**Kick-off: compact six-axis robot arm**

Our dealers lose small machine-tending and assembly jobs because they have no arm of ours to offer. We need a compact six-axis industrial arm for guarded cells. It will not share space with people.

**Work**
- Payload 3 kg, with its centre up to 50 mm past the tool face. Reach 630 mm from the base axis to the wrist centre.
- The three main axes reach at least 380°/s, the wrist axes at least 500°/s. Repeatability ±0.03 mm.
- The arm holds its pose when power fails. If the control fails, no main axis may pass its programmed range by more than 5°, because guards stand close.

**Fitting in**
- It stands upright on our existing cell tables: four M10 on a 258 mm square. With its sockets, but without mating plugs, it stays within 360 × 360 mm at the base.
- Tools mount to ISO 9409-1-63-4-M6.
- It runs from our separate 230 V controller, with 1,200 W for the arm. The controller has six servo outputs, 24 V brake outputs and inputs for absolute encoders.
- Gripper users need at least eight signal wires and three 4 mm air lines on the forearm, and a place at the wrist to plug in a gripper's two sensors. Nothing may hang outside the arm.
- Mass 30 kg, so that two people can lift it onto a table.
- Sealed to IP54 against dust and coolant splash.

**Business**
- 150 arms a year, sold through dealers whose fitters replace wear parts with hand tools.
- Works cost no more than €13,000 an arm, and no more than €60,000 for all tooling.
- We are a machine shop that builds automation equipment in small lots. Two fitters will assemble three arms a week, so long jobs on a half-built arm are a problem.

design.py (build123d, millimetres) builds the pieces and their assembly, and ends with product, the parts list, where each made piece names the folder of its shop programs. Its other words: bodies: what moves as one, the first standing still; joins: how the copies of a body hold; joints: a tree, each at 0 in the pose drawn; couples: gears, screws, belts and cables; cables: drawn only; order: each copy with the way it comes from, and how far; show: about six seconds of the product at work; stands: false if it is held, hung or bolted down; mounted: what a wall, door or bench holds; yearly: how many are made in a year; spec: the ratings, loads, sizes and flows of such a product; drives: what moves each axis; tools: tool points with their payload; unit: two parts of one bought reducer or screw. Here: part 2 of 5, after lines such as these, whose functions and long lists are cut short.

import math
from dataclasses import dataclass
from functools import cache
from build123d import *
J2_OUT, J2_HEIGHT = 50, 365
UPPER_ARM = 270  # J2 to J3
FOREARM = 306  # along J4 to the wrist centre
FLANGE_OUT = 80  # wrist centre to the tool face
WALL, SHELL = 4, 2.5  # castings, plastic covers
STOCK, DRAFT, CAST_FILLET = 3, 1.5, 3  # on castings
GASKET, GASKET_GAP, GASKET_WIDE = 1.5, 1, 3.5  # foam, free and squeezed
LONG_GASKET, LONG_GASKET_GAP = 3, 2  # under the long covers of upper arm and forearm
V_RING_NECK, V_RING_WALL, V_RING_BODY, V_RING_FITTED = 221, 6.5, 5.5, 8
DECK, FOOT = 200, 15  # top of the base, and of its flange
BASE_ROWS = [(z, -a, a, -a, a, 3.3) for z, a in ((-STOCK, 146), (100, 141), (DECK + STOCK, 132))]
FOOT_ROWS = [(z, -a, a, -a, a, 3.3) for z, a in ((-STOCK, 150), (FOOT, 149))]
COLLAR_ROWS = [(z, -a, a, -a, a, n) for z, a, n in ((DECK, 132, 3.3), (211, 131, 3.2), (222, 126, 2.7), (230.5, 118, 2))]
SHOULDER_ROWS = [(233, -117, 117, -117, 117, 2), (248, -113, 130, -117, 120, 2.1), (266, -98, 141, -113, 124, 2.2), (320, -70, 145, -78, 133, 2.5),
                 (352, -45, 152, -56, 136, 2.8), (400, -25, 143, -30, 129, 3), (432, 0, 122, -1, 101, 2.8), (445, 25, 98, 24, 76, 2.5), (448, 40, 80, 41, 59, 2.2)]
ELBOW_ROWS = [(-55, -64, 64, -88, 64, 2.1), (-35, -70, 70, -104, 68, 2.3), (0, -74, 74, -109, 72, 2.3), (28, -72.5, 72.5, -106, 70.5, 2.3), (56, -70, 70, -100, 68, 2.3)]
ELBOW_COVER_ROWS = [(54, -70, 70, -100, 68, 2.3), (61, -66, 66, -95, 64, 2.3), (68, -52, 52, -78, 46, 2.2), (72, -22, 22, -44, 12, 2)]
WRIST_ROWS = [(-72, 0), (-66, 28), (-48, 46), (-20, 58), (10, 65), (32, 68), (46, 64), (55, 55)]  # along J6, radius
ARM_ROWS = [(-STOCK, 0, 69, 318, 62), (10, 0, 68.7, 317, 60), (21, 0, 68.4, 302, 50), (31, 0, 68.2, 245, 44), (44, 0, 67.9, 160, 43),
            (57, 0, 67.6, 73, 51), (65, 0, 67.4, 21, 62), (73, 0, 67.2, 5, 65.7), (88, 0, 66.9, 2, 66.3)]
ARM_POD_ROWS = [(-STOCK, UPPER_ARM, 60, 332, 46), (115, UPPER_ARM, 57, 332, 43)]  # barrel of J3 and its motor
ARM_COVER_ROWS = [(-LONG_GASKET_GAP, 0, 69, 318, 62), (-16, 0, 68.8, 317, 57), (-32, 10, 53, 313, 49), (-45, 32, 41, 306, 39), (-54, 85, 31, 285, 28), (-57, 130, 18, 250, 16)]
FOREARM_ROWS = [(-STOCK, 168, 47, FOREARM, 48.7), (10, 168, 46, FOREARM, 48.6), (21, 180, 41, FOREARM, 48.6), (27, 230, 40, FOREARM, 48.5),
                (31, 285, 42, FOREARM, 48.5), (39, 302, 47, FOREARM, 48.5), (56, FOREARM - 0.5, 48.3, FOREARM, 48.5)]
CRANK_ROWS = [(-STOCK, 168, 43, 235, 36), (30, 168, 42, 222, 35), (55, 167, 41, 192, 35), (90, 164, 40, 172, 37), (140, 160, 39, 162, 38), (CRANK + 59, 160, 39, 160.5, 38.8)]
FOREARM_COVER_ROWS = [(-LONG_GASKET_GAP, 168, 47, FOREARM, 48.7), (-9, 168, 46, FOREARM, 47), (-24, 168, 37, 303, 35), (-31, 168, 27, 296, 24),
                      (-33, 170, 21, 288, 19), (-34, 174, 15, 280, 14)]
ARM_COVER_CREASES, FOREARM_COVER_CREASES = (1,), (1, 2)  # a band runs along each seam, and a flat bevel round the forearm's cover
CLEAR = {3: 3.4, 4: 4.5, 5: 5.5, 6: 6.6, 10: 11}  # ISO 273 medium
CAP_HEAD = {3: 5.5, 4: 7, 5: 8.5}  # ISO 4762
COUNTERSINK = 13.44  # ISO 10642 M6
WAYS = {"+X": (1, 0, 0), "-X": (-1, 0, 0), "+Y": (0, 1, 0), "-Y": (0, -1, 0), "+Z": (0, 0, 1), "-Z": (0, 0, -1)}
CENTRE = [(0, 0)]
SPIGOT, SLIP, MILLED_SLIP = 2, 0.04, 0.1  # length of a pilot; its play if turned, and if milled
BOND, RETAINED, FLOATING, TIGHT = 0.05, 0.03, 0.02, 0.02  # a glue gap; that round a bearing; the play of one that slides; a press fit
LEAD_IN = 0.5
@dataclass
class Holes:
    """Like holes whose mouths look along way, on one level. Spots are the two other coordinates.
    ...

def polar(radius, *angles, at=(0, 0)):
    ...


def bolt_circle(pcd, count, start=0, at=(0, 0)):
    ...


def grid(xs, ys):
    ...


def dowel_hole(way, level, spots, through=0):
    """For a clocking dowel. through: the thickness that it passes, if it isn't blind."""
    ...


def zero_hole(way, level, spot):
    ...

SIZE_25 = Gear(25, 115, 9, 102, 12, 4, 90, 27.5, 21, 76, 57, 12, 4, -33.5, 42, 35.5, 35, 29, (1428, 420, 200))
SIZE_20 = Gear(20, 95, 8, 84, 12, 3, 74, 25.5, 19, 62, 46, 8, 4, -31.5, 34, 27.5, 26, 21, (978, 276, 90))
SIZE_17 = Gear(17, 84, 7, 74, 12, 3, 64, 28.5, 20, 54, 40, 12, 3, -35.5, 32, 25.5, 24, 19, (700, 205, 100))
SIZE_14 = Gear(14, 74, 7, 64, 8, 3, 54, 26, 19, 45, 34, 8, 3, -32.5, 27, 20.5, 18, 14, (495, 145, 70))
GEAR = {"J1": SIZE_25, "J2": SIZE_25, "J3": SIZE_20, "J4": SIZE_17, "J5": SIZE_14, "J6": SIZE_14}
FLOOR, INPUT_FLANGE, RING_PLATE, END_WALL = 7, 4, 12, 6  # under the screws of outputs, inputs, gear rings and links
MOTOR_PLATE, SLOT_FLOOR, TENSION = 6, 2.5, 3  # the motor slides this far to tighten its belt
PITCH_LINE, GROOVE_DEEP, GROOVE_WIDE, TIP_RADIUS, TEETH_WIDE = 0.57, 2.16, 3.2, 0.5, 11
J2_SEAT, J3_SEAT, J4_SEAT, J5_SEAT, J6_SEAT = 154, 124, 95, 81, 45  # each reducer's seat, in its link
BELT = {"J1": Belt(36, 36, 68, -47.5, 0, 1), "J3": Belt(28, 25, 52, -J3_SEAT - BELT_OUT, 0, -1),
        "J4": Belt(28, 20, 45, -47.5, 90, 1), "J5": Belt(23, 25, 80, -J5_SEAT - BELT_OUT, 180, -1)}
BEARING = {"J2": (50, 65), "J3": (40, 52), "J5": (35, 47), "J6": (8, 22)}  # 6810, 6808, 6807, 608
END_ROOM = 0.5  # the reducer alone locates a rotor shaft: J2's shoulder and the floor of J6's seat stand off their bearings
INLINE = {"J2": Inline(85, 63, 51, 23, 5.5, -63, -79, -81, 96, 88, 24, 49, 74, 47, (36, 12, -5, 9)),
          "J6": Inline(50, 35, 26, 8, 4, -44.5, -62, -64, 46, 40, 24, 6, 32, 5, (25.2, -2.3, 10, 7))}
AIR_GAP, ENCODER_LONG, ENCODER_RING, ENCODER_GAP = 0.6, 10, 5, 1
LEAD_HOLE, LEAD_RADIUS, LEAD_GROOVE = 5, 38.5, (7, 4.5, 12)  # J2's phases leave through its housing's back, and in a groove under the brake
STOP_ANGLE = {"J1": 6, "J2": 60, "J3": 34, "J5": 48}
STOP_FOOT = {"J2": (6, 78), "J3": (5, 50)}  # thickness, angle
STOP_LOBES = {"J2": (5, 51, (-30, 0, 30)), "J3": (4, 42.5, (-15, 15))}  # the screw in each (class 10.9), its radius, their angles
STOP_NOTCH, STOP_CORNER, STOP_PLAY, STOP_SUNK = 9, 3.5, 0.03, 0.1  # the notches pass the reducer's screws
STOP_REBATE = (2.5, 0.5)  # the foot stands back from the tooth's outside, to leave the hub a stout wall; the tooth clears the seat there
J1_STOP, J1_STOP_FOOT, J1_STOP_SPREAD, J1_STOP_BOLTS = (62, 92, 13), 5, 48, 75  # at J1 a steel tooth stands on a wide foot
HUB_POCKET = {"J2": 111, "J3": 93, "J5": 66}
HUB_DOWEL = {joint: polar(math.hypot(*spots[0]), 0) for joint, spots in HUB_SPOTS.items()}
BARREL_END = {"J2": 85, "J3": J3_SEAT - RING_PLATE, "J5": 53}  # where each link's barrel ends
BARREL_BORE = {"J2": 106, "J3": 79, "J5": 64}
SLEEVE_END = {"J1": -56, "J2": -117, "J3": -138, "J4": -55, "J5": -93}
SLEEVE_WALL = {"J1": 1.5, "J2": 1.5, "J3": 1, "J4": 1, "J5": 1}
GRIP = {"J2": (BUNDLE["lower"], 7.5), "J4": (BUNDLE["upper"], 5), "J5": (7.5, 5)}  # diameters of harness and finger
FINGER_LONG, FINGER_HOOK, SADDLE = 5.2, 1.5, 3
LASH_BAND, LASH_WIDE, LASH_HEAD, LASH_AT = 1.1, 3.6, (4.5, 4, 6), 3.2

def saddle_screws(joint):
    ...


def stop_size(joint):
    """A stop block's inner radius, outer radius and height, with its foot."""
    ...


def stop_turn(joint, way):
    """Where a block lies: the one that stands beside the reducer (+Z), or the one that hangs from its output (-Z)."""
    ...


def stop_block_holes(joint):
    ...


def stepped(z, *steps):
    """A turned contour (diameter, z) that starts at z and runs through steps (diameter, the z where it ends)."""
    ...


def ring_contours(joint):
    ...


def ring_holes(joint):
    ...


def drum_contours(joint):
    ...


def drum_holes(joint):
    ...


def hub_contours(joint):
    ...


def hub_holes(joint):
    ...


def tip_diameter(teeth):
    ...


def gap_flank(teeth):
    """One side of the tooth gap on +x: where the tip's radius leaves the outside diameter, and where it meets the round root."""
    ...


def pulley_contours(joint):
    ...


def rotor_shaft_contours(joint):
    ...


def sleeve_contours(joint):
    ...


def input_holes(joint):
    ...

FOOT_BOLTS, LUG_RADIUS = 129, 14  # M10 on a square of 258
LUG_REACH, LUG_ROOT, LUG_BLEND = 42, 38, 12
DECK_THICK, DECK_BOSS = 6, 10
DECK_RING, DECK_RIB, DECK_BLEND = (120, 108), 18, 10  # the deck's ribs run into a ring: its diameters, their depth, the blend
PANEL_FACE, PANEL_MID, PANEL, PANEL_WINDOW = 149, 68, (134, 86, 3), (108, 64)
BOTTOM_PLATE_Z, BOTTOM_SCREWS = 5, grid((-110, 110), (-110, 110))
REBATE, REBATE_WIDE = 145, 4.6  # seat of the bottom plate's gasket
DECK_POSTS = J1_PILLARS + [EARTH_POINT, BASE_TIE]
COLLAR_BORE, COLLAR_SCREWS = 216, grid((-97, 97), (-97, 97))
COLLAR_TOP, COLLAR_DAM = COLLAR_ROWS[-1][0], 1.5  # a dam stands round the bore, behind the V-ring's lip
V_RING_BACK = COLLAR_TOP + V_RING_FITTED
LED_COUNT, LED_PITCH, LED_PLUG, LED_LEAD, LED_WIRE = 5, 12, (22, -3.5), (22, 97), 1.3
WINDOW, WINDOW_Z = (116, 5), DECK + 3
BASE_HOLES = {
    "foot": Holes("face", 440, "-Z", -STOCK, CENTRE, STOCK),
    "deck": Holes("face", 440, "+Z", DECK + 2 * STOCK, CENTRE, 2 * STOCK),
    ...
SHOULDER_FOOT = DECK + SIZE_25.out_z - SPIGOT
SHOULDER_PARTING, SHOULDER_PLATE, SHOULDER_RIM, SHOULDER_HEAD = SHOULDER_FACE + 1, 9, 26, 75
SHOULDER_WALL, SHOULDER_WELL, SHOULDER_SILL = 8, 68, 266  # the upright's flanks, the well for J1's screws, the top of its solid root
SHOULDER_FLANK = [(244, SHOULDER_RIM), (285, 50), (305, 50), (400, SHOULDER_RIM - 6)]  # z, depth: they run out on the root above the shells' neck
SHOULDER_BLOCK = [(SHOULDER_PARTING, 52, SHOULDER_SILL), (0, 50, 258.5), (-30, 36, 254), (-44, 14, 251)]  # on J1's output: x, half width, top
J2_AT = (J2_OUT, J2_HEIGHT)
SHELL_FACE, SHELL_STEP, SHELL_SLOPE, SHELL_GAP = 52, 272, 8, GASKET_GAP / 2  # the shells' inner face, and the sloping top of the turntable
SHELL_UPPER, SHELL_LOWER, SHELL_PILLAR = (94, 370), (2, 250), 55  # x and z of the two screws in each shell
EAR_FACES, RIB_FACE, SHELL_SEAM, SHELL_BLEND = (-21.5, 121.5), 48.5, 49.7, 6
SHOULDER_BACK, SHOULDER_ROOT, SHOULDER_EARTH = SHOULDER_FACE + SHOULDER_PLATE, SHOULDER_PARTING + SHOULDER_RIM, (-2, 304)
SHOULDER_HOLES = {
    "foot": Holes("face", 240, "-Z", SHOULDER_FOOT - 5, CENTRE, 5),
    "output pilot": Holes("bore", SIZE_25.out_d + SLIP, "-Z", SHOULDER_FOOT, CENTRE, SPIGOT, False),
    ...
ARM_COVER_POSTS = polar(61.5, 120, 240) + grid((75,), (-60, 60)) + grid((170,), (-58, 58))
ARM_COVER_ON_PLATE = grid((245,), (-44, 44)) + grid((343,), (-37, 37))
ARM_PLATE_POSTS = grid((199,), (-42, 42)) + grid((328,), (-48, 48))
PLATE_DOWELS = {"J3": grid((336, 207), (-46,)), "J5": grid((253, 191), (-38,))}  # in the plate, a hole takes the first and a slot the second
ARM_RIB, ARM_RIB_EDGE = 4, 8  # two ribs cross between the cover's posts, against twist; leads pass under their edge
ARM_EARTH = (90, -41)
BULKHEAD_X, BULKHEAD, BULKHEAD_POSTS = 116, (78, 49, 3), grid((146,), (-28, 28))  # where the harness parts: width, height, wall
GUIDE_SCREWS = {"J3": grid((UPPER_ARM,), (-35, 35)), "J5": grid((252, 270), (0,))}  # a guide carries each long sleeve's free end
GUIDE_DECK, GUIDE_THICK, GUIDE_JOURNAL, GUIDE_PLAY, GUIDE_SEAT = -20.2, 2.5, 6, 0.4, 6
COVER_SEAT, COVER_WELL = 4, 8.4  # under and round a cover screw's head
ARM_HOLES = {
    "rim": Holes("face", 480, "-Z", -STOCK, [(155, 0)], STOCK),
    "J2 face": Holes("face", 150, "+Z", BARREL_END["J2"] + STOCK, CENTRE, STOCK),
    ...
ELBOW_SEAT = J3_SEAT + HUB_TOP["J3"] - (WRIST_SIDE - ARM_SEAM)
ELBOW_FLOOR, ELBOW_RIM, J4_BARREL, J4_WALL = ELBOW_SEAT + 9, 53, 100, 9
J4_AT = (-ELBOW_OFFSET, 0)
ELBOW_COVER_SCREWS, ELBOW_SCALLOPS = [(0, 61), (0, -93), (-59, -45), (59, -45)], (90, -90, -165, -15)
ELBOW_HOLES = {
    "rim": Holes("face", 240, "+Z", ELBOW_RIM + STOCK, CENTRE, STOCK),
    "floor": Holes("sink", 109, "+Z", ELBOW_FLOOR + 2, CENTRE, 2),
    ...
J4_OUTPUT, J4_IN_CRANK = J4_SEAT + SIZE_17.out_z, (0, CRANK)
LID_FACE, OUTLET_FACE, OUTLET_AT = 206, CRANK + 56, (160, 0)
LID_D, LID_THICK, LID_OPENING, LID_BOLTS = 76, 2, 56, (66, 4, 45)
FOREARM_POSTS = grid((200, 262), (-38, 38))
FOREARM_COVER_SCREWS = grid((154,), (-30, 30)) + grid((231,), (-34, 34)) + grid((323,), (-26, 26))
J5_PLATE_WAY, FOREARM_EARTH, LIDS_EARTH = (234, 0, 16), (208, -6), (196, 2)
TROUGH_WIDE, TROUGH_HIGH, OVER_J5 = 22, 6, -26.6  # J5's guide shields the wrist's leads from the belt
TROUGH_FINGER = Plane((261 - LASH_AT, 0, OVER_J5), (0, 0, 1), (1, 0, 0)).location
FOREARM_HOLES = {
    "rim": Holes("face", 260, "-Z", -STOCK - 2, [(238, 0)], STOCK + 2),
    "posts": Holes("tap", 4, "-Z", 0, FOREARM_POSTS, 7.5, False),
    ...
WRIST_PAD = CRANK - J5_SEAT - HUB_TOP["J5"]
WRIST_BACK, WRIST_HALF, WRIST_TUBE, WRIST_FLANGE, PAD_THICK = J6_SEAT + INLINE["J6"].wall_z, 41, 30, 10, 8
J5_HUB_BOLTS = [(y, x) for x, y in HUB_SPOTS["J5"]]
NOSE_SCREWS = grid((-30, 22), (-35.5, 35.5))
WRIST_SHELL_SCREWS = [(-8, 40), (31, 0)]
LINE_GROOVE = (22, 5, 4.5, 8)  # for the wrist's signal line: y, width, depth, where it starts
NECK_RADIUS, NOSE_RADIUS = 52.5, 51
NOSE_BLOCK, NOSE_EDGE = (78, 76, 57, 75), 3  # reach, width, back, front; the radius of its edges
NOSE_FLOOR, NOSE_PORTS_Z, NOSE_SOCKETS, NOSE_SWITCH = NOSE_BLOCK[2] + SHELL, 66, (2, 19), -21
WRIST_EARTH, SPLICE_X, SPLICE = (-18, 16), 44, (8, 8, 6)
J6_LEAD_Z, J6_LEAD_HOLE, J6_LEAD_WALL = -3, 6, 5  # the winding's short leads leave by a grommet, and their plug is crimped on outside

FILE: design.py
WRIST_HOLES = {
    "reducer seat": Holes("bore", SIZE_14.body, "+Z", J6_SEAT, CENTRE, SIZE_14.depth + 1, False),
    "stator seat": Holes("bore", INLINE["J6"].od + BOND, "+Z", J6_SEAT - SIZE_14.depth - 1, CENTRE, -INLINE["J6"].stack_z - SIZE_14.depth - 1, False),
    "winding room": Holes("sink", 48, "+Z", J6_SEAT + INLINE["J6"].stack_z, CENTRE, 9.5),
    "bearing seat": Holes("bore", BEARING["J6"][1] + RETAINED, "+Z", J6_SEAT + INLINE["J6"].bearing_z + 8, CENTRE, 8 + END_ROOM, False),
    "reducer screws": Holes("tap", 3, "+Z", J6_SEAT, bolt_circle(SIZE_14.pcd, SIZE_14.count, 22.5), 6, False),
    "nose screws": Holes("drill", CLEAR[3], "+Z", J6_SEAT, NOSE_SCREWS, WRIST_FLANGE),
    "shaft way": Holes("sink", 18, "-Z", WRIST_BACK, CENTRE, 3),
    "brake screws": Holes("tap", 3, "-Z", WRIST_BACK, bolt_circle(INLINE["J6"].brake_pcd, 3, 60), 7, False),
    "grommet seat": Holes("sink", 10, "-X", -WRIST_TUBE, [(0, J6_LEAD_Z)], 1),
    "motor lead": Holes("drill", J6_LEAD_HOLE, "-X", 1 - WRIST_TUBE, [(0, J6_LEAD_Z)], J6_LEAD_WALL + 1),
    "bulkhead screws": Holes("tap", 3, "+Y", WRIST_TUBE, grid((14.5,), (-4.5, 4.5)), 6, False),
    "earth screw": Holes("tap", 5, "+X", WRIST_PAD + SPIGOT, [WRIST_EARTH], 10, False),
    "hub dowel": dowel_hole("+X", WRIST_PAD, [(y, x) for x, y in HUB_DOWEL["J5"]]),
    **zero_hole("-Y", -WRIST_HALF, (4, J6_SEAT - WRIST_FLANGE / 2)),  # its mate is the tool flange's pin hole
    "hub seat": Holes("face", 130, "+X", WRIST_PAD + SPIGOT, CENTRE, SPIGOT, island=HUB_POCKET["J5"] - MILLED_SLIP),
    "hub screws": Holes("drill", CLEAR[4], "+X", WRIST_PAD, J5_HUB_BOLTS, PAD_THICK + 4),
    "hub screw seats": Holes("sink", 8, "-X", WRIST_PAD - PAD_THICK - 6, J5_HUB_BOLTS, 6),
    "lower shell screws": Holes("tap", 3, "+Y", WRIST_HALF, WRIST_SHELL_SCREWS, 6, False),
    "upper shell screws": Holes("tap", 3, "-Y", -WRIST_HALF, WRIST_SHELL_SCREWS, 6, False),
}
NOSE_HOLES = {"sockets": Holes("drill", 8.2, "+X", NOSE_BLOCK[0], grid(NOSE_SOCKETS, (NOSE_PORTS_Z,)), 7),
              "switch": Holes("drill", 6.2, "+X", NOSE_BLOCK[0], [(NOSE_SWITCH, NOSE_PORTS_Z)], 7)}
J2_MOTOR_HOLES = {"brake screws": Holes("tap", 3, "-Z", INLINE["J2"].wall_z, bolt_circle(INLINE["J2"].brake_pcd, 3, 60), 7, False),
                  "motor lead": Holes("drill", LEAD_HOLE, "-Z", INLINE["J2"].wall_z, [(LEAD_RADIUS, 0)], 10)}

# Tool flange ISO 9409-1-63-4-M6, in the frame of J6's reducer.
TOOL_FACE, TOOL_BACK = FLANGE_OUT - J6_SEAT, SIZE_14.out_z + FLOOR
TOOL_RIM, TOOL_PCD, TOOL_RECESS, ADAPTER_D = 80, 63, (40, 6), 73
TOOL_SCREWS = polar(TOOL_PCD / 2, 0, 67.5, 157.5, 202.5, 247.5, 292.5)
TOOL_DOWEL = polar(TOOL_PCD / 2, 22.5)
TOOL_CONTOURS = (stepped(TOOL_BACK - SPIGOT, (TOOL_RIM, TOOL_FACE)),
                 stepped(TOOL_BACK - SPIGOT, (ADAPTER_D, TOOL_BACK), (0, TOOL_FACE - TOOL_RECESS[1]), (TOOL_RECESS[0], TOOL_FACE)))
TOOL_HOLES = {"tool screws": Holes("tap", 6, "+Z", TOOL_FACE, bolt_circle(TOOL_PCD, 4, 45), TOOL_FACE - TOOL_BACK),
              "tool pin": Holes("ream", 6, "+Z", TOOL_FACE, polar(TOOL_PCD / 2, 270), TOOL_FACE - TOOL_BACK),
              "jacking thread": Holes("tap", 5, "+Z", TOOL_FACE, polar(TOOL_PCD / 2, 112.5), TOOL_FACE - TOOL_BACK),
              "dowel": dowel_hole("-Z", TOOL_BACK, TOOL_DOWEL),
              "screw seats": Holes("sink", 9.5, "+Z", TOOL_FACE, TOOL_SCREWS, 5.2),
              "screws": Holes("drill", CLEAR[5], "+Z", TOOL_FACE, TOOL_SCREWS, TOOL_FACE - TOOL_BACK)}
ADAPTER_CONTOURS = (stepped(SIZE_14.out_z - SPIGOT, (ADAPTER_D - SLIP, TOOL_BACK)), stepped(SIZE_14.out_z - SPIGOT, (SIZE_14.out_d + SLIP, SIZE_14.out_z), (22, TOOL_BACK)))
ADAPTER_HOLES = {"screw seats": Holes("sink", 6.1, "+Z", TOOL_BACK, bolt_circle(SIZE_14.out_pcd, SIZE_14.out_count), 3.5),
                 "output screws": Holes("drill", CLEAR[3], "+Z", TOOL_BACK, bolt_circle(SIZE_14.out_pcd, SIZE_14.out_count), FLOOR),
                 "output dowel": dowel_hole("+Z", TOOL_BACK, SIZE_14.out_dowel, FLOOR),
                 "flange dowel": dowel_hole("+Z", TOOL_BACK, TOOL_DOWEL),
                 "flange screws": Holes("tap", 5, "+Z", TOOL_BACK, TOOL_SCREWS, FLOOR + SPIGOT)}
BEZEL_SEAT, BEZEL_DEEP = 84.6, 7.7  # printed; the ring is centred on the flange while its glue sets
BEZEL_CONTOURS = (stepped(NOSE_BLOCK[3] - 6, (BEZEL_SEAT - 0.6, NOSE_BLOCK[3]), (86, FLANGE_OUT - 2)), stepped(NOSE_BLOCK[3] - 6, (TOOL_RIM + 1.5, FLANGE_OUT - 2)))

# Panel parts: thread, its pitch, flange, length in front and behind, nut across flats, contacts.
PORT = {"Power socket": (25, 1.5, 30, 22, 16, 29, 26), "Signal socket": (25, 1.5, 30, 22, 16, 29, 55), "User socket": (16, 1.5, 20, 4, 15, 19, 17),
        "Air union": (10, 1, 13, 10, 14, 12, 0), "Power coupler": (10, 1, 12, 16, 20, 12, 4), "Signal coupler": (8, 1, 10, 16, 20, 10, 12)}
GROMMET = {"Grommet": (8, DECK_THICK, 1.4, LED_WIRE, grid((-1, 1), (0,))),  # hole, wall, barb, and the bores that grip the wires
           "Wrist grommet": (J6_LEAD_HOLE, J6_LEAD_WALL, 0.8, 2.7, CENTRE)}
PLUG = {"Power coupler": 9, "Signal coupler": 7}  # the leads' plugs pass every sleeve, one after another


# ---------------------------------------------------------------- modelling helpers
def oval(z, x0, x1, y0, y1, fullness):
    """A superellipse: 2 is an ellipse, 4 nearly square."""
    turns = [math.radians(a) for a in range(5, 360, 10)]
    ways = [(math.cos(t), math.sin(t)) for t in turns]
    reach = [(abs(c) ** fullness + abs(s) ** fullness) ** (-1 / fullness) for c, s in ways]
    points = [((x0 + x1 + (x1 - x0) * r * c) / 2, (y0 + y1 + (y1 - y0) * r * s) / 2, z) for r, (c, s) in zip(reach, ways)]
    return Wire([Edge.make_spline(points, periodic=True, parameters=list(range(len(points) + 1)))])


def link_outline(z, xa, ra, xb, rb):
    """Two circles on the x axis, joined by their tangents."""
    sin = (ra - rb) / (xb - xa)
    cos = math.sqrt(1 - sin * sin)
    a, b = ([(x + r * sin, side * r * cos, z) for side in (1, -1)] for x, r in ((xa, ra), (xb, rb)))
    return Wire([Edge.make_three_point_arc(a[0], (xa - ra, 0, z), a[1]), Edge.make_line(a[1], b[1]),
                 Edge.make_three_point_arc(b[1], (xb + rb, 0, z), b[0]), Edge.make_line(b[0], a[0])])


def eased(rows, between):
    """The rows and more between them, on curves that never overshoot."""
    steps = [math.dist(a, b) for a, b in zip(rows, rows[1:])]
    rates = [[(v - u) / h for u, v in zip(a, b)] for a, b, h in zip(rows, rows[1:], steps)]
    slopes = [rates[0], *([2 * p * q / (p + q) if p * q > 0 else 0 for p, q in zip(a, b)] for a, b in zip(rates, rates[1:])), rates[-1]]
    blend = lambda a, b, p, q, t: (1 + 2 * t) * (1 - t) ** 2 * a + t * (1 - t) ** 2 * p + t * t * (3 - 2 * t) * b + t * t * (t - 1) * q
    return [[blend(a, b, h * p, h * q, i / between) for a, b, p, q in zip(rows[k], rows[k + 1], slopes[k], slopes[k + 1])]
            for k, h in enumerate(steps) for i in range(between)] + [rows[-1]]


def skin(outline, rows):
    """A smooth solid through the rows."""
    return Solid.make_loft([outline(*row) for row in (eased(rows, 4 if outline is oval else 7) if len(rows) > 3 else rows)])


def creased(rows, *creases):
    """A link's skin that breaks in an edge at the rows named."""
    ends = [0, *creases, len(rows) - 1]
    with BuildPart() as body:
        for first, last in zip(ends, ends[1:]):
            add(skin(link_outline, rows[first:last + 1]))
    return body.part


def oval_room(rows, wall, lifts):
    """The rows of the room inside a skin of ovals, each lifted along z to keep the wall even."""
    return [(z + lift, x0 + wall, x1 - wall, y0 + wall, y1 - wall, n) for (z, x0, x1, y0, y1, n), lift in zip(rows, lifts)]


def link_room(rows, wall, lift):
    """The rows of the room inside a link's skin."""
    return [(z + lift, xa, ra - wall, xb, rb - wall) for z, xa, ra, xb, rb in rows]


UP, DOWN = (Align.CENTER, Align.CENTER, Align.MIN), (Align.CENTER, Align.CENTER, Align.MAX)
SLOPE = math.tan(math.radians(DRAFT))


def machine(holes):
    """Cuts named holes, seats and faces in the part that is being built."""
    for h in holes.values():
        above = 1 if h.kind == "face" and not h.island else 0
        if h.island:
            with Locations(*h.places(h.depth)):
                add(tube(h.d, h.island, 0, h.depth + 1), mode=Mode.SUBTRACT)
            continue
        with Locations(*h.places(-above)):
            Cylinder(h.d / 2, h.depth + above, align=DOWN, mode=Mode.SUBTRACT)
            if h.kind == "tap" and not h.through:
                Cylinder(h.core / 2, h.core_depth, align=DOWN, mode=Mode.SUBTRACT)
            if h.kind == "ream" and not h.through:
                Cylinder((round(h.d) - 0.2) / 2, h.depth + 0.6, align=DOWN, mode=Mode.SUBTRACT)
            if h.kind == "countersink":
                Cone(h.d / 2, COUNTERSINK / 2, (COUNTERSINK - h.d) / 2, align=DOWN, mode=Mode.SUBTRACT)
            if h.kind in ("bore", "lead-in"):
                Cone(h.d / 2, h.d / 2 + LEAD_IN, LEAD_IN, align=DOWN, mode=Mode.SUBTRACT)


def tube(d, bore, low, high):
    with BuildPart() as ring:
        with BuildSketch(Plane.XY.offset(low)):
            Circle(d / 2)
            if bore:
                Circle(bore / 2, mode=Mode.SUBTRACT)
        extrude(amount=high - low)
    return ring.part


def spun(points):
    """A solid of revolution about z from points (diameter, z)."""
    with BuildPart() as round_part:
        with BuildSketch(Plane.XZ):
            Polygon(*[(d / 2, z) for d, z in points], align=None)
        revolve(axis=Axis.Z)
    return round_part.part


def broken(contour, side):
    """A contour with a lead-in on each square outer corner. side: 1 for an outside, -1 for a bore."""
    points = []
    for k, (d, z) in enumerate(contour):
        before = contour[k - 1] if k else (d - 4 * side, z)
        after = contour[k + 1] if k + 1 < len(contour) else (d - 4 * side, z)
        face, wall, along = (before, after, 1) if before[1] == z else (after, before, -1)
        step, size = (d - face[0]) * side / 2, LEAD_IN if 0 < k < len(contour) - 1 else 0.4
        buried = side < 0 and abs(z - contour[min(along, 0)][1]) > 4 * d
        if not d or face[1] != z or wall[0] != d or step <= 0 or buried:
            points.append((d, z))
        elif step < 0.95:
            points.append((d, z + step * along))
        else:
            points += [(d - 2 * size * side, z), (d, z + size * along)][::along]
    return points


def turned(outside, inside):
    """A turned blank between two contours."""
    bore = broken(inside, -1)
    return spun(broken(outside, 1) + bore[::-1])


def posts(spots, d, low, high):
    """Cast posts that widen from low up to the wall they hang from."""
    with BuildPart() as cones:
        with Locations(*[(x, y, low) for x, y in spots]):
            Cone(d / 2, d / 2 + SLOPE * (high - low), high - low, align=UP)
    return cones.part


def along_x(y, z):
    """Lays a solid of revolution along x."""
    return Location((0, y, z), (0, 90, 0))


# ---------------------------------------------------------------- castings, as poured and as machined
@cache
def base_core():
    """The room in the base, and the opening for J1's reducer."""
    ceiling = DECK - DECK_THICK
    with BuildPart() as ribs:  # from the ring round the reducer's seat to the walls
        with BuildSketch(Plane.XY.offset(ceiling)) as web:
            with PolarLocations(98, 4):
                SlotOverall(88, 7)
            Circle(DECK_RING[0] / 2)
            fillet(web.vertices().sort_by_distance((0, 0, 0))[:8], DECK_BLEND)
        extrude(amount=-DECK_RIB, taper=DRAFT)
        add(tube(2 * PANEL_FACE, 0, ceiling, DECK))
        fillet(ribs.faces().filter_by(Plane.XY).sort_by(Axis.Z)[1].inner_wires()[0].edges(), CAST_FILLET)
        with BuildSketch(Plane.XY.offset(DECK - DECK_BOSS)):
            Circle(DECK_RING[1] / 2)
        extrude(amount=-DECK_RIB, taper=-DRAFT, mode=Mode.SUBTRACT)
    with BuildPart() as room:
        add(skin(oval, oval_room(BASE_ROWS, WALL, (-1, 0, -DECK_THICK - STOCK))))
        fillet(room.edges().group_by(Axis.Z)[-1], CAST_FILLET)
        with BuildSketch(Plane.XY.offset(-STOCK - 1)):  # bay behind the connector panel
            with Locations((0, PANEL_FACE - 25)):
                RectangleRounded(PANEL[0], 40, 4)
        extrude(amount=PANEL_MID + 48, taper=DRAFT)
        add(ribs.part, mode=Mode.SUBTRACT)
        with BuildSketch(Plane.XY.offset(DECK)):  # pad under J1's stop
            with Locations((5 - J1_STOP_BOLTS, 0)):
                RectangleRounded(34, 66, 6)
        extrude(amount=-DECK_BOSS, taper=DRAFT, mode=Mode.SUBTRACT)
        add(posts(DECK_POSTS, 14, DECK - DECK_BOSS - 1.5, DECK), mode=Mode.SUBTRACT)
        with BuildSketch(Plane.XY.offset(BOTTOM_PLATE_Z - 2)):  # lugs for the bottom plate
            with PolarLocations(math.hypot(*BOTTOM_SCREWS[0]) + 8, 4, 45):
                SlotCenterToCenter(16, 12)
        extrude(amount=16, mode=Mode.SUBTRACT)
        add(tube(SIZE_25.body - 2 * STOCK, 0, DECK - DECK_BOSS - 1, DECK + STOCK + 1))
    return room.part


def foot_outline(row):
    """The base's flange with its four lugs, blended in."""
    corner, draft = FOOT_BOLTS * math.sqrt(2), row[2] - FOOT_ROWS[-1][2]
    with BuildSketch(Plane.XY.offset(row[0])) as outline:
        add(Face(oval(0, *row[1:])))
        ring = outline.wire()
        with PolarLocations(0, 4, 45):
            add(Face(link_outline(0, corner - LUG_REACH, LUG_ROOT + draft, corner, LUG_RADIUS + draft)))
        fillet([v for v in outline.vertices() if ring.distance_to(v) < 0.01 and min(abs(v.X), abs(v.Y)) > LUG_REACH], LUG_BLEND - draft)
    return outline.sketch


@cache
def base_body():
    with BuildPart() as body:
        add(skin(oval, BASE_ROWS))
        loft([foot_outline(row) for row in FOOT_ROWS], ruled=True)
        fillet(body.faces().filter_by(Plane.XY).sort_by(Axis.Z)[1].inner_wires()[0].edges(), CAST_FILLET)
        with BuildSketch(Plane.XY.offset(-STOCK)):
            with Locations((0, PANEL_FACE - 20)):
                RectangleRounded(PANEL[0] + 10, 50, 6)
        extrude(amount=PANEL_MID + 52, taper=DRAFT)
    return body.part


def bottom_outline(inset):
    """The rebate in the foot, which takes in the panel's bay."""
    half = REBATE - inset
    with BuildSketch() as outline:
        add(Face(oval(0, -half, half, -half, half, BASE_ROWS[0][5])))
        with Locations((0, PANEL_FACE - 22)):
            RectangleRounded(PANEL[0] + 6 - 2 * inset, 40 - 2 * inset, 7 - inset)
    return outline.sketch


def make_base():
    with BuildPart() as base:
        add(base_body())
        add(base_core(), mode=Mode.SUBTRACT)
        machine(BASE_HOLES)
        with BuildSketch(Plane.XZ.offset(-PANEL_FACE)):
            with Locations((0, PANEL_MID)):
                RectangleRounded(*PANEL_WINDOW, 7)
        extrude(amount=10, mode=Mode.SUBTRACT)
        extrude(bottom_outline(0) - bottom_outline(REBATE_WIDE), amount=BOTTOM_PLATE_Z + GASKET_GAP, dir=(0, 0, 1), mode=Mode.SUBTRACT)
    return base.part


def upright_outline(inset, floor):
    """The shoulder's upright in y and z: a round head on a sloping stem."""
    radius, feet = SHOULDER_HEAD - inset, [(-65 + inset * 1.1, floor), (56 - inset * 1.1, floor)]
    touch = []
    for (y, z), side in zip(feet, (-1, 1)):
        away = math.degrees(math.atan2(z - J2_HEIGHT, y - J2_OUT))
        touch += polar(radius, away + side * math.degrees(math.acos(radius / math.dist((y, z), J2_AT))), at=J2_AT)
    with BuildSketch() as outline:
        with BuildLine():
            Polyline(touch[0], *feet, touch[1])
            ThreePointArc(touch[1], (J2_OUT, J2_HEIGHT + radius), touch[0])
        make_face()
    return outline.sketch


@cache
def shoulder_casting():
    parting, low = Plane.YZ.offset(SHOULDER_PARTING), SHOULDER_FOOT - 4.5
    deep = max(depth for _, depth in SHOULDER_FLANK)
    with BuildPart() as channel:
        extrude(parting.offset(deep + 1) * upright_outline(SHOULDER_WALL - 1.5, low), amount=SHOULDER_PLATE - 0.5 - deep, taper=DRAFT)
        fillet(channel.faces().sort_by(Axis.X)[0].edges(), CAST_FILLET)
        with BuildSketch(Plane.XZ):
            Polygon((SHOULDER_PARTING, low - 1), (SHOULDER_ROOT, low - 1), (SHOULDER_ROOT, SHOULDER_SILL - 1), (SHOULDER_PARTING, SHOULDER_SILL + 1), align=None)
        extrude(amount=150, both=True, mode=Mode.SUBTRACT)
    with BuildPart() as casting:
        extrude(parting * upright_outline(0, low), amount=deep + 1, taper=DRAFT)
        add(channel.part, mode=Mode.SUBTRACT)
        with BuildSketch(Plane.XZ):  # the flanks are deepest where the upright bends most
            edge = [(low - 1, SHOULDER_FLANK[0][1]), *SHOULDER_FLANK, (450, SHOULDER_FLANK[-1][1]), (450, deep + 5), (low - 1, deep + 5)]
            Polygon(*[(SHOULDER_PARTING + depth, z) for z, depth in edge[::-1]], align=None)
        extrude(amount=150, both=True, mode=Mode.SUBTRACT)
        waist, floor = V_RING_NECK - 2 * SHELL - 4, V_RING_BACK + SHELL + 1  # its corners give way to the shells' neck
        add(spun([(waist, low - 1), (waist, floor), (290, SHOULDER_SILL), (290, low - 1)]), mode=Mode.SUBTRACT)
        for x, half, top in SHOULDER_BLOCK:
            bottom = low + SLOPE * (SHOULDER_PARTING - x)
            with BuildSketch(Plane.YZ.offset(x)) as section:
                with Locations((0, bottom)):
                    Rectangle(2 * half, top - bottom, align=(Align.CENTER, Align.MIN))
                fillet(section.vertices().group_by(Axis.Y)[-1], CAST_FILLET)
        loft(ruled=True)
        with BuildSketch(parting):  # seat of J2's hub
            with Locations(J2_AT):
                Circle(SIZE_25.hub_d / 2)
        extrude(amount=-5, taper=2 * DRAFT)
        with BuildSketch(parting.offset(SHOULDER_PLATE - 1)):  # ears for the shells
            with Locations((EAR_FACES[0] + 3, SHELL_UPPER[1]), (EAR_FACES[1] - 3, SHELL_UPPER[1])):
                RectangleRounded(9.8, 17, 2)
        extrude(amount=35, taper=1)
    return casting.part


def make_shoulder():
    with BuildPart() as shoulder:
        add(shoulder_casting())
        machine(SHOULDER_HOLES)
    return shoulder.part


def barrel_room(rows, joint):
    """The room in a link's skin, up to the end wall of its barrel."""
    with BuildPart() as room:
        add(skin(link_outline, link_room(rows, WALL, -WALL)))
        split(bisect_by=Plane.XY.offset(BARREL_END[joint] - END_WALL - 1.5), keep=Keep.BOTTOM)
        if joint != "J2":
            fillet(room.faces().sort_by(Axis.Z)[-1].edges(), CAST_FILLET)
    return room.part


@cache
def upper_arm_body():
    with BuildPart() as body:
        add(skin(link_outline, ARM_ROWS))
        add(skin(link_outline, ARM_POD_ROWS))
    return body.part


@cache
def upper_arm_core():
    low, post = -STOCK - WALL - 1, 9
    with BuildPart() as room:
        add(barrel_room(ARM_ROWS, "J2"))
        add(posts(ARM_PLATE_POSTS + PLATE_DOWELS["J3"] + BULKHEAD_POSTS, post, low, 70), mode=Mode.SUBTRACT)
        add(posts([ARM_EARTH], 12, low, 70), mode=Mode.SUBTRACT)
        for x, y in ARM_COVER_POSTS:  # webbed to the wall, so that no thin fin of sand stands behind them
            outward = Vector(min(x, 0), y).normalized()
            for z in (low, 70):
                with BuildSketch(Plane.XY.offset(z)):
                    SlotCenterPoint(Vector(x, y) + outward * WALL, (x, y), post + 2 * SLOPE * (z - low))
            loft(ruled=True, mode=Mode.SUBTRACT)
        for ends in ((ARM_COVER_POSTS[2], ARM_COVER_POSTS[5]), ARM_COVER_POSTS[3:5]):
            for z in (ARM_RIB_EDGE, 70):
                with BuildSketch(Plane.XY.offset(z)):
                    SlotCenterPoint((Vector(ends[0]) + Vector(ends[1])) / 2, ends[0], ARM_RIB + 2 * SLOPE * (z - ARM_RIB_EDGE))
            loft(ruled=True, mode=Mode.SUBTRACT)
        add(barrel_room(ARM_POD_ROWS, "J3"))
        for joint, x in (("J2", 0), ("J3", UPPER_ARM)):
            with Locations((x, 0)):
                add(tube(BARREL_BORE[joint] - 2 * STOCK, 0, BARREL_END[joint] - END_WALL - 3, BARREL_END[joint] + STOCK + 1))
    return room.part


def make_upper_arm():
    with BuildPart() as arm:
        add(upper_arm_body())
        add(upper_arm_core(), mode=Mode.SUBTRACT)
        machine(ARM_HOLES)
    return arm.part


@cache
def elbow_body():
    with BuildPart() as body:
        add(skin(oval, ELBOW_ROWS))
        add(posts(CENTRE, SIZE_20.hub_d, ELBOW_SEAT - SPIGOT - 2, ELBOW_SEAT + 3))
        with Locations(along_x(*J4_AT)):
            add(spun([(0, 0), (J4_BARREL, 0), (J4_BARREL, J4_SEAT + 1.5), (0, J4_SEAT + 5)]))
    return body.part


@cache
def elbow_core():
    """The room in the elbow housing, with prints through the cover's opening and J4's bore."""
    with BuildPart() as core:
        add(skin(oval, oval_room(ELBOW_ROWS + [(76, -68, 68, -96, 66, 2.3)], WALL, [0] * 6)))
        split(bisect_by=Plane.XY.offset(ELBOW_FLOOR + 1.5))
        fillet(core.faces().sort_by(Axis.Z)[0].edges(), CAST_FILLET)
        with Locations(along_x(*J4_AT)):
            add(spun([(0, 10)] + stepped(10, (J4_BARREL - 12, J4_SEAT - J4_WALL), (SIZE_17.body - 2 * STOCK, J4_SEAT + 25)) + [(0, J4_SEAT + 28)]))
        with Locations(*[(x, y, ELBOW_RIM + STOCK) for x, y in ELBOW_COVER_SCREWS]):
            Cylinder(5.5, 16, align=DOWN, mode=Mode.SUBTRACT)
    return core.part


def make_elbow_housing():
    with BuildPart() as elbow:
        add(elbow_body())
        add(elbow_core(), mode=Mode.SUBTRACT)
        machine(ELBOW_HOLES)
    return elbow.part


@cache
def forearm_body():
    with BuildPart() as body:
        add(skin(link_outline, FOREARM_ROWS))
        add(skin(link_outline, CRANK_ROWS))
        with Locations(along_x(*J4_IN_CRANK)):
            add(spun([(0, J4_SEAT - 4), (J4_BARREL, J4_SEAT - 0.5), (J4_BARREL, LID_FACE - 5), (J4_BARREL - 18, LID_FACE + 1.5), (0, LID_FACE + 4)]))
        for start, z, way in ((100, -STOCK, -1), (FOREARM - 52, FOREARM_ROWS[-1][0], 1), (100, CRANK_ROWS[-1][0], 1)):  # draft on the three flat ends
            with BuildSketch(Plane.YZ.offset(start)):
                Polygon(*[(way * y, z + way * h) for y, h in ((-60, -1.5), (0, -0.1), (60, -1.5), (60, 1), (-60, 1))], align=None)
            extrude(amount=300, mode=Mode.SUBTRACT)
    return body.part


@cache
def forearm_cores():
    """The room in the forearm with its four prints, and the plug that forms the skirt over J4."""
    with BuildPart() as core:
        add(barrel_room(FOREARM_ROWS, "J5"))
        add(skin(link_outline, link_room(CRANK_ROWS[:-1], WALL, -WALL) + link_room(CRANK_ROWS[-1:], WALL, -STOCK - 6)))
        with Locations(*[(x, y, -STOCK) for x, y in FOREARM_POSTS + PLATE_DOWELS["J5"]]):
            Cylinder(6.5, 30, align=UP, mode=Mode.SUBTRACT)
        with Locations(*[(x, y, -STOCK) for x, y in PLATE_DOWELS["J5"]]):  # each dowel's post runs into that of the screw beside it
            Box(9, 13, 30, align=(Align.MIN, Align.CENTER, Align.MIN), mode=Mode.SUBTRACT)
        with Locations(along_x(*J4_IN_CRANK)):
            floor = J4_OUTPUT + FLOOR + 2
            add(spun([(0, floor)] + stepped(floor, (J4_BARREL - 2 * WALL, LID_FACE - 9)) + [(J4_BARREL - 20, LID_FACE - 6)]
                     + stepped(LID_FACE - 6, (LID_OPENING, LID_FACE + 22)) + [(0, LID_FACE + 25)]))
        for at, d, face in ((OUTLET_AT, LID_OPENING, OUTLET_FACE), ((FOREARM, 0), BARREL_BORE["J5"] - 2 * STOCK, BARREL_END["J5"])):
            with Locations(at):
                add(spun([(0, face - 10), (d, face - 10), (d, face + 22), (0, face + 25)]))
    roof = J4_OUTPUT - SPIGOT - 2
    return core.part, along_x(*J4_IN_CRANK) * spun([(0, J4_SEAT - 33), (85, J4_SEAT - 30), (85, roof), (0, roof)])


def make_forearm():
    with BuildPart() as forearm:
        add(forearm_body())
        for core in forearm_cores():
            add(core, mode=Mode.SUBTRACT)
        machine(FOREARM_HOLES)
    return forearm.part


# ---------------------------------------------------------------- covers and shells
@cache
def collar_room():
    with BuildPart() as room:
        add(skin(oval, oval_room(COLLAR_ROWS, SHELL + 0.3, (-1, -0.5, -2, -SHELL))))
        add(posts(COLLAR_SCREWS, 5.6, DECK - 2, DECK + 38), mode=Mode.SUBTRACT)
        with Locations(*[(x, y, DECK - 1) for x, y in COLLAR_SCREWS]):
            Cone(1.3, 1.1, 18.5, align=UP)
        add(spun([(0, DECK), (COLLAR_BORE + 1, DECK), (COLLAR_BORE, COLLAR_TOP + COLLAR_DAM), (0, COLLAR_TOP + COLLAR_DAM)]))
    return room.part


@cache
def collar_body():
    with BuildPart() as body:
        add(skin(oval, COLLAR_ROWS))
        with Locations((0, 0, COLLAR_TOP)):
            Cone(COLLAR_BORE / 2 + SHELL, COLLAR_BORE / 2 + COLLAR_DAM, COLLAR_DAM, align=UP)
    return body.part

def window_slot():
    """Milled, so its corners are round; the window's sealant fills its ends."""
    with BuildSketch(Plane.XZ.offset(-COLLAR_ROWS[0][2])) as slot:
        with Locations((0, WINDOW_Z)):
            RectangleRounded(WINDOW[0] + 3, WINDOW[1] + 0.3, 1.5, align=(Align.CENTER, Align.MIN))
    return slot.sketch


def make_collar():
    with BuildPart() as collar:
        add(collar_body())
        add(collar_room(), mode=Mode.SUBTRACT)
        for k in range(4):
            extrude(Rot(0, 0, 90 * k) * window_slot(), amount=10, both=True, mode=Mode.SUBTRACT)
    return collar.part


def make_light_window():
    half, crown = WINDOW[0] / 2, COLLAR_ROWS[0][2] + 0.3
    with BuildPart() as window:
        with BuildSketch():
            with BuildLine():
                ThreePointArc((half, crown - 2.7), (0, crown), (-half, crown - 2.7))
                Polyline((-half, crown - 2.7), (-half, crown - 8), (half, crown - 8), (half, crown - 2.7))
            make_face()
        extrude(amount=WINDOW[1])
    return window.part


def shoulder_scoop(inset):
    """What the shoulder leaves free for the J2 drum: all above the turntable and beside the upright."""
    face, step = SHELL_FACE + inset, SHELL_STEP - inset
    with BuildPart() as scoop:
        with BuildSketch(Plane.XZ) as side:
            Polygon((face, step), (face, 500), (-150, 500), (-150, step - (face + 150) * math.tan(math.radians(SHELL_SLOPE))), align=None)
            fillet(side.vertices().sort_by_distance((face, step, 0))[0], 12 + inset)
        extrude(amount=200, both=True)
    return scoop.part


def scoop_edges(builder):
    """Where the scoop meets the shoulder's skin."""
    scoop = [face for face in builder.faces().sort_by(Axis.Z)[1:-1] if face.geom_type != GeomType.BSPLINE]
    return [edge for face in scoop for edge in face.edges() if edge.geom_type != GeomType.LINE]


SHELL_BOSSES = {"front": [(SHELL_UPPER, EAR_FACES[0], -40.5), (SHELL_LOWER, -RIB_FACE - SHELL_PILLAR, -113.5)],
                "rear": [(SHELL_UPPER, EAR_FACES[1], 125.5), (SHELL_LOWER, RIB_FACE + SHELL_PILLAR, 113.5)]}  # spot, foot, screw seat


@cache
def shoulder_shells():
    bosses = [Plane((x, foot, z), z_dir=(0, seat, 0)) for side in SHELL_BOSSES.values() for (x, z), foot, seat in side]
    seats = [Plane((x, seat, z), z_dir=(0, seat, 0)) for side in SHELL_BOSSES.values() for (x, z), _, seat in side]
    with BuildPart() as room:
        add(skin(oval, oval_room(SHOULDER_ROWS, SHELL + 0.3, (-0.5, 1, 0, 0, 0, -0.5, -1.5, -2.5, -SHELL))))
        add(shoulder_scoop(SHELL), mode=Mode.SUBTRACT)
        fillet(scoop_edges(room), SHELL_BLEND - SHELL)
        split(bisect_by=Plane.XY.offset(V_RING_BACK + SHELL))
        with Locations(*bosses):
            Cylinder(6, 40, align=UP, mode=Mode.SUBTRACT)
    with BuildPart() as shells:
        add(skin(oval, SHOULDER_ROWS))
        add(shoulder_scoop(0), mode=Mode.SUBTRACT)
        fillet(scoop_edges(shells), SHELL_BLEND)
        split(bisect_by=Plane.XY.offset(V_RING_BACK))
        add(tube(V_RING_NECK, 0, V_RING_BACK - V_RING_BODY, V_RING_BACK))
        add(tube(V_RING_NECK - 2 * SHELL, 0, COLLAR_TOP, V_RING_BACK + SHELL), mode=Mode.SUBTRACT)
        add(room.part, mode=Mode.SUBTRACT)
        with Locations(Plane((SHELL_FACE - 1, *J2_AT), z_dir=(1, 0, 0))):
            Cylinder(SIZE_25.hub_d / 2 + GASKET_GAP, SHELL + 2, align=UP, mode=Mode.SUBTRACT)
        with Locations(*bosses):
            Cylinder(CLEAR[4] / 2, 40, align=UP, mode=Mode.SUBTRACT)
        with Locations(*seats):
            Cylinder(4.2, 20, align=UP, mode=Mode.SUBTRACT)
    return shells.part


def make_shoulder_shell(side):
    sign = -1 if side == "front" else 1
    with BuildPart() as shell:
        add(shoulder_shells())
        split(bisect_by=Plane((0, SHELL_SEAM + sign * SHELL_GAP, 0), z_dir=(0, sign, 0)))
    return shell.part


def cover_boss():
    return posts(CENTRE, 11.8, 0, 60)


def cover_foot(way):
    """It bears on the metal, and so sets the gasket's squeeze."""
    return posts(CENTRE, 6.6 if way > 0 else 8.6, 0, COVER_SEAT)


def screw_well():
    return spun([(0, 0), (CLEAR[4], 0), (CLEAR[4], COVER_SEAT), (COVER_WELL, COVER_SEAT), (COVER_WELL + 2 * SLOPE * 60, 60), (0, 60)])


def cover(outside, inside, feet, way):
    """A domed cover with a screw well over each foot (x, y, z). way: 1 if its crown lies toward +z."""
    planes = [Plane(foot, z_dir=(0, 0, way)) for foot in feet]
    with BuildPart() as room:
        add(inside)
        with Locations(*planes):
            add(cover_boss(), mode=Mode.SUBTRACT)
    with BuildPart() as dome:
        add(outside)
        add(room.part, mode=Mode.SUBTRACT)
        with Locations(*planes):
            add(cover_foot(way))
            add(screw_well(), mode=Mode.SUBTRACT)
    return dome.part


ARM_COVER_FEET = [(x, y, 0) for x, y in ARM_COVER_POSTS] + [(x, y, -MOTOR_PLATE) for x, y in ARM_COVER_ON_PLATE]
ELBOW_COVER_FEET = [(x, y, ELBOW_RIM) for x, y in ELBOW_COVER_SCREWS]
FOREARM_COVER_FEET = [(x, y, -MOTOR_PLATE) for x, y in FOREARM_COVER_SCREWS]


def arm_cover_skins():
    return [creased(rows, *ARM_COVER_CREASES) for rows in (ARM_COVER_ROWS, link_room(ARM_COVER_ROWS, 2, SHELL))]


def make_upper_arm_cover():
    return cover(*arm_cover_skins(), ARM_COVER_FEET, -1)


def make_elbow_cover():
    dome = cover(skin(oval, ELBOW_COVER_ROWS), skin(oval, oval_room(ELBOW_COVER_ROWS, SHELL, (-1, -1.5, -2, -SHELL))), ELBOW_COVER_FEET, 1)
    with BuildPart() as lid:
        add(dome)
        with Locations(*[Pos(x, y, z + COVER_SEAT) * Rot(0, 0, angle) for (x, y, z), angle in zip(ELBOW_COVER_FEET, ELBOW_SCALLOPS)]):
            Box(12, COVER_WELL + 0.6, 20, align=(Align.MIN, Align.CENTER, Align.MIN), mode=Mode.SUBTRACT)  # the wells open toward the rim
    return lid.part


def make_forearm_cover():
    return cover(*[creased(rows, *FOREARM_COVER_CREASES) for rows in (FOREARM_COVER_ROWS, link_room(FOREARM_COVER_ROWS, 2, 2))], FOREARM_COVER_FEET, -1)


def make_gasket(link):
    outline, inset, row = {"upper arm": (link_outline, lambda rows: link_room(rows, GASKET_WIDE, 0), ARM_COVER_ROWS[0]),
                           "elbow": (oval, lambda rows: oval_room(rows, GASKET_WIDE, [0]), ELBOW_COVER_ROWS[0]),
                           "forearm": (link_outline, lambda rows: link_room(rows, GASKET_WIDE, 0), FOREARM_COVER_ROWS[0])}[link]
    rim = (0, *row[1:])
    with BuildPart() as gasket:
        extrude(Face(outline(*rim), [outline(*inset([rim])[0])]), amount=GASKET if link == "elbow" else LONG_GASKET, dir=(0, 0, 1))
    return gasket.part


def wrist_pear(inset):
    """The wrist's skin with its neck toward J5, or the room in it."""
    rows = [(max(r - inset * (1.25 if z > 40 else 1), 0), z + inset * (z < -40)) for z, r in WRIST_ROWS]
    front = rows[-1][1] - inset
    with BuildPart() as pear:
        with BuildSketch(Plane((0, 0, 0), (-1, 0, 0), (0, 1, 0))):
            with BuildLine():
                Spline(*rows, tangents=((1, 0), (-1, 0.7)))
                Polyline(rows[-1], (0, rows[-1][1]), rows[0])
            make_face()
        revolve(axis=Axis.Z)
        if inset:
            split(bisect_by=Plane.XY.offset(front), keep=Keep.BOTTOM)
        with Locations(along_x(0, 0)):
            Cylinder(NECK_RADIUS - inset, 75 + inset, align=UP)
    return pear.part


def make_wrist_shell(side):
    holes = WRIST_HOLES[f"{side} shell screws"]
    with BuildPart() as room:
        add(wrist_pear(SHELL))
        with Locations(*holes.places()):
            Cylinder(4.6, 40, align=UP, mode=Mode.SUBTRACT)
    with BuildPart() as shell:
        add(wrist_pear(0))
        add(room.part, mode=Mode.SUBTRACT)
        with Locations((0, 0, J6_SEAT)):
            Cylinder(NOSE_RADIUS + GASKET_GAP, 20, align=UP, mode=Mode.SUBTRACT)
        with Locations(*holes.places()):
            Cylinder(CLEAR[3] / 2, 40, align=UP, mode=Mode.SUBTRACT)
        with Locations(*holes.places(-3)):
            Cylinder(3.2, 40, align=UP, mode=Mode.SUBTRACT)
        split(bisect_by=Plane(Vector(WAYS[holes.way]) * SHELL_GAP, z_dir=WAYS[holes.way]))
    return shell.part


def make_wrist_nose():
    reach, wide, back, front = NOSE_BLOCK
    with BuildPart() as nose:
        with BuildSketch(Plane.XY.offset(back)):
            with Locations((reach / 2, 0)):
                RectangleRounded(reach, wide, 4)
        extrude(amount=front - back)
        fillet(nose.edges().filter_by(Plane.XY), NOSE_EDGE)
        add(tube(88, 0, back, front))
        add(spun([(0, J6_SEAT), (2 * NOSE_RADIUS, J6_SEAT), (2 * NOSE_RADIUS, back + 1), (2 * NOSE_RADIUS - 6, back + 4), (0, back + 4)]))
        Cylinder(SIZE_14.od / 2 + 0.6, front, align=UP, mode=Mode.SUBTRACT)
        with Locations((0, 0, front)):
            Cylinder(BEZEL_SEAT / 2, BEZEL_DEEP, align=DOWN, mode=Mode.SUBTRACT)  # seat of the flange ring
        with Locations((20, 0, NOSE_FLOOR)):  # way for the signal line, and room behind the sockets
            Box(28, 58, 6.5, align=(Align.MIN, Align.CENTER, Align.MIN), mode=Mode.SUBTRACT)
        with Locations((45, 0, NOSE_FLOOR)):
            Box(reach - 52, 58, front - back - 5, align=(Align.MIN, Align.CENTER, Align.MIN), mode=Mode.SUBTRACT)
        with Locations((33, LINE_GROOVE[0], J6_SEAT)):
            Box(12, 7, 16, align=UP, mode=Mode.SUBTRACT)
        with Locations(*[(x, y, J6_SEAT) for x, y in NOSE_SCREWS]):
            Cylinder(1.2, 10, align=UP, mode=Mode.SUBTRACT)
        machine(NOSE_HOLES)
    return nose.part


# ---------------------------------------------------------------- turned and milled pieces
def drilled(contours, holes):
    with BuildPart() as piece:
        add(turned(*contours))
        machine(holes)
    return piece.part


def make_gear_ring(joint):
    with BuildPart() as ring:
        add(drilled(ring_contours(joint), ring_holes(joint)))
        if joint in STOP_FOOT:
            add(stop_pocket(joint, "+Z"), mode=Mode.SUBTRACT)
        if joint == "J2":
            machine(J2_MOTOR_HOLES)
            with BuildSketch(Plane.XY.offset(INLINE[joint].wall_z)):
                SlotCenterPoint((LEAD_RADIUS + LEAD_GROOVE[2] / 2, 0), (LEAD_RADIUS, 0), LEAD_GROOVE[0])
            extrude(amount=LEAD_GROOVE[1], mode=Mode.SUBTRACT)
    return ring.part


def make_drum(joint):
    return drilled(drum_contours(joint), drum_holes(joint))


def make_hub(joint):
    with BuildPart() as hub:
        add(drilled(hub_contours(joint), hub_holes(joint)))
        if joint in STOP_FOOT:
            add(stop_pocket(joint, "-Z"), mode=Mode.SUBTRACT)
    return hub.part


def tail_flats(m, play=0):
    """What the two flats take off a rotor shaft's tail."""
    with BuildPart() as cuts:
        with Locations((0, 0, m.wall_z - 1)):
            with PolarLocations((m.flats - play) / 2, 2):
                Box(2, m.tail_d, m.brake_long + ENCODER_LONG, align=(Align.MIN, Align.CENTER, Align.MAX))
    return cuts.part


def make_rotor_shaft(joint):
    with BuildPart() as shaft:
        add(drilled(rotor_shaft_contours(joint), input_holes(joint)))
        add(tail_flats(INLINE[joint], SLIP), mode=Mode.SUBTRACT)
    return shaft.part


def sector(inner, outer, angle):
    with BuildSketch() as outline:
        with BuildLine():
            arcs = [ThreePointArc(*polar(radius, -angle / 2, 0, angle / 2)) for radius in (inner, outer)]
            for end in (0, 1):
                Line(arcs[0] @ end, arcs[1] @ end)
        make_face()
    return outline.sketch


def stop_foot(joint):
    """The outline of a keyed block's foot: its lobes reach inward between the reducer's screws."""
    g, angles = GEAR[joint], STOP_LOBES[joint][2]
    inner, outer = g.body / 2 + 1, stop_size(joint)[1] - STOP_REBATE[0]
    with BuildSketch() as foot:
        add(sector(inner, outer, STOP_FOOT[joint][1]))
        for a, b in zip(angles, angles[1:]):
            SlotCenterToCenter(g.pcd, STOP_NOTCH, rotation=(a + b) / 2, mode=Mode.SUBTRACT)
        fillet([v for v in foot.vertices() if not inner + 0.1 < math.hypot(v.X, v.Y) < outer - 0.1], STOP_CORNER)
    return foot.sketch


def stop_pocket(joint, way):
    """What a keyed block's foot takes out of the gear ring (+Z) or the hub (-Z)."""
    seat = Plane.XY.offset(0 if way == "+Z" else GEAR[joint].out_z - SPIGOT)
    with BuildPart() as pocket:
        with BuildSketch(seat.rotated((0, 0, stop_turn(joint, way)))):
            add(stop_foot(joint))
            offset(amount=STOP_PLAY)
        extrude(amount=STOP_FOOT[joint][0] + STOP_SUNK, dir=-Vector(WAYS[way]))
    return pocket.part


def make_stop_block(joint):
    inner, outer, high = stop_size(joint)
    with BuildPart() as block:
        if joint in STOP_FOOT:
            thick, (back, lift) = STOP_FOOT[joint][0], STOP_REBATE
            extrude(stop_foot(joint), amount=thick, dir=(0, 0, 1))
            with BuildSketch(Plane.XZ.rotated((0, 0, -STOP_ANGLE[joint] / 2))):
                Polygon((inner, thick), (outer - back, thick), (outer - back, thick + lift), (outer, thick + lift), (outer, high), (inner, high), align=None)
            revolve(axis=Axis.Z, revolution_arc=STOP_ANGLE[joint])
        else:
            extrude(sector(inner, outer, STOP_ANGLE[joint]), amount=high, dir=(0, 0, 1))
        if joint == "J1":
            extrude(sector(inner, outer, J1_STOP_SPREAD), amount=J1_STOP_FOOT, dir=(0, 0, 1))
        machine(stop_block_holes(joint))
    return block.part


def make_tool_flange():
    return drilled(TOOL_CONTOURS, TOOL_HOLES)


def make_flange_adapter():
    return drilled(ADAPTER_CONTOURS, ADAPTER_HOLES)


def make_flange_ring():
    return drilled(BEZEL_CONTOURS, {})


def grooves(teeth, low):
    """What lies outside the teeth of an HTD 5M pulley. Each gap is a round root between two rounded tips."""
    tip, (land, flank) = tip_diameter(teeth) / 2, gap_flank(teeth)
    with BuildPart() as gaps:
        with BuildSketch(Plane.XY.offset(low)):
            Circle(tip + 1)
            with BuildLine():
                for k in range(teeth):
                    at = lambda x, y, gap=k: Vector(x, y).rotate(Axis.Z, 360 * gap / teeth)
                    RadiusArc(at(land[0], -land[1]), at(flank[0], -flank[1]), -TIP_RADIUS)
                    ThreePointArc(at(flank[0], -flank[1]), at(tip - GROOVE_DEEP, 0), at(*flank))
                    RadiusArc(at(*flank), at(*land), -TIP_RADIUS)
                    ThreePointArc(at(*land), at(tip, 0, k + 0.5), at(land[0], -land[1], k + 1))
            make_face(mode=Mode.SUBTRACT)
        extrude(amount=TEETH_WIDE)
    return gaps.part


def make_driven_pulley(joint):
    with BuildPart() as pulley:
        add(turned(*pulley_contours(joint)))
        add(grooves(BELT[joint].driven, BELT[joint].z - TEETH_WIDE / 2), mode=Mode.SUBTRACT)
        machine(input_holes(joint))
    return pulley.part


def make_cable_sleeve(joint):
    outside, inside = sleeve_contours(joint)
    return spun(outside + inside[::-1])


def tie_finger(joint):
    """It stands on z = 0 beside a harness that runs along z. Its hooked end keeps the tie on."""
    bundle, d = GRIP[joint]
    with BuildPart() as finger:
        with Locations(((bundle + d) / 2, 0)):
            Cylinder(d / 2, FINGER_LONG, align=UP)
        with BuildSketch(Plane.XY.offset(FINGER_LONG)):
            with Locations(((bundle + d + FINGER_HOOK) / 2, 0)):
                SlotCenterToCenter(FINGER_HOOK, d)
        extrude(amount=FINGER_HOOK)
    return finger.part


def make_cable_saddle(joint):
    """A forked disc inside the ring of output screws, with a finger for the tie."""
    radius = (GEAR[joint].out_pcd - CAP_HEAD[3] - 1) / 2
    with BuildPart() as saddle:
        with BuildSketch():
            Circle(radius)
            SlotCenterPoint((-radius, 0), (0, 0), GRIP[joint][0] + 1, mode=Mode.SUBTRACT)
            with Locations(*saddle_screws(joint)):
                Circle(CLEAR[3] / 2, mode=Mode.SUBTRACT)
        extrude(amount=-SADDLE)
        add(tie_finger(joint))
    return saddle.part


def make_cable_guide(joint):
    """It bridges the driven pulley. Its nose journals the sleeve's end, and its flared mouth stands still under the harness's bend."""
    g, (x, seat) = GEAR[joint], {"J3": (UPPER_ARM, J3_SEAT), "J5": (FOREARM, J5_SEAT)}[joint]
    end, top, bore, nose = seat + SLEEVE_END[joint], GUIDE_DECK - GUIDE_THICK, g.sleeve_d - 2 * SLEEVE_WALL[joint], g.in_d - 2.5
    way, _, way_d = J5_PLATE_WAY
    with BuildPart() as guide:
        with BuildSketch(Plane.XY.offset(-MOTOR_PLATE)):
            if joint == "J3":
                with Locations(*GUIDE_SCREWS[joint]):
                    Circle(8)
            else:
                SlotCenterPoint(((way + GUIDE_SCREWS[joint][1][0]) / 2, 0), (way, 0), TROUGH_WIDE)
        extrude(amount=GUIDE_DECK + MOTOR_PLATE)
        with BuildSketch(Plane.XY.offset(GUIDE_DECK)):
            SlotCenterPoint(*(((x, 0), GUIDE_SCREWS[joint][0]) if joint == "J3" else (((way + x) / 2, 0), (way, 0))), TROUGH_WIDE)
        extrude(amount=-GUIDE_THICK)
        if joint == "J5":
            with Locations(*[(way, side * (TROUGH_WIDE - GUIDE_THICK) / 2, top) for side in (-1, 1)]):
                Box(x - way - 12, GUIDE_THICK, TROUGH_HIGH, align=(Align.MIN, Align.CENTER, Align.MAX))
            with Locations((way, 0)):
                Hole(way_d / 2)
            with Locations(TROUGH_FINGER):  # a window for the tie, which the finger spans
                Box(-2 * OVER_J5, TROUGH_WIDE - 2 * GUIDE_THICK, 2 * LASH_AT, align=UP, mode=Mode.SUBTRACT)
                add(tie_finger(joint))
        with Locations((x, 0)):
            add(tube(nose, 0, top, end + GUIDE_JOURNAL))
            journal = stepped(end - 0.5, (g.sleeve_d + GUIDE_PLAY, end + GUIDE_JOURNAL - 1)) + [(g.sleeve_d + GUIDE_PLAY + 2, end + GUIDE_JOURNAL)]
            add(spun([(0, top), (bore + 8, top), (bore + 4, top + 1.5), (bore + 1, top + 4.5), (bore, end - 0.5), *journal, (0, end + GUIDE_JOURNAL)]), mode=Mode.SUBTRACT)
        with Locations(*[(*spot, -MOTOR_PLATE - GUIDE_SEAT) for spot in GUIDE_SCREWS[joint]]):
            Hole(CLEAR[4] / 2)
            Cylinder(4.2, 20, align=DOWN, mode=Mode.SUBTRACT)
    return guide.part
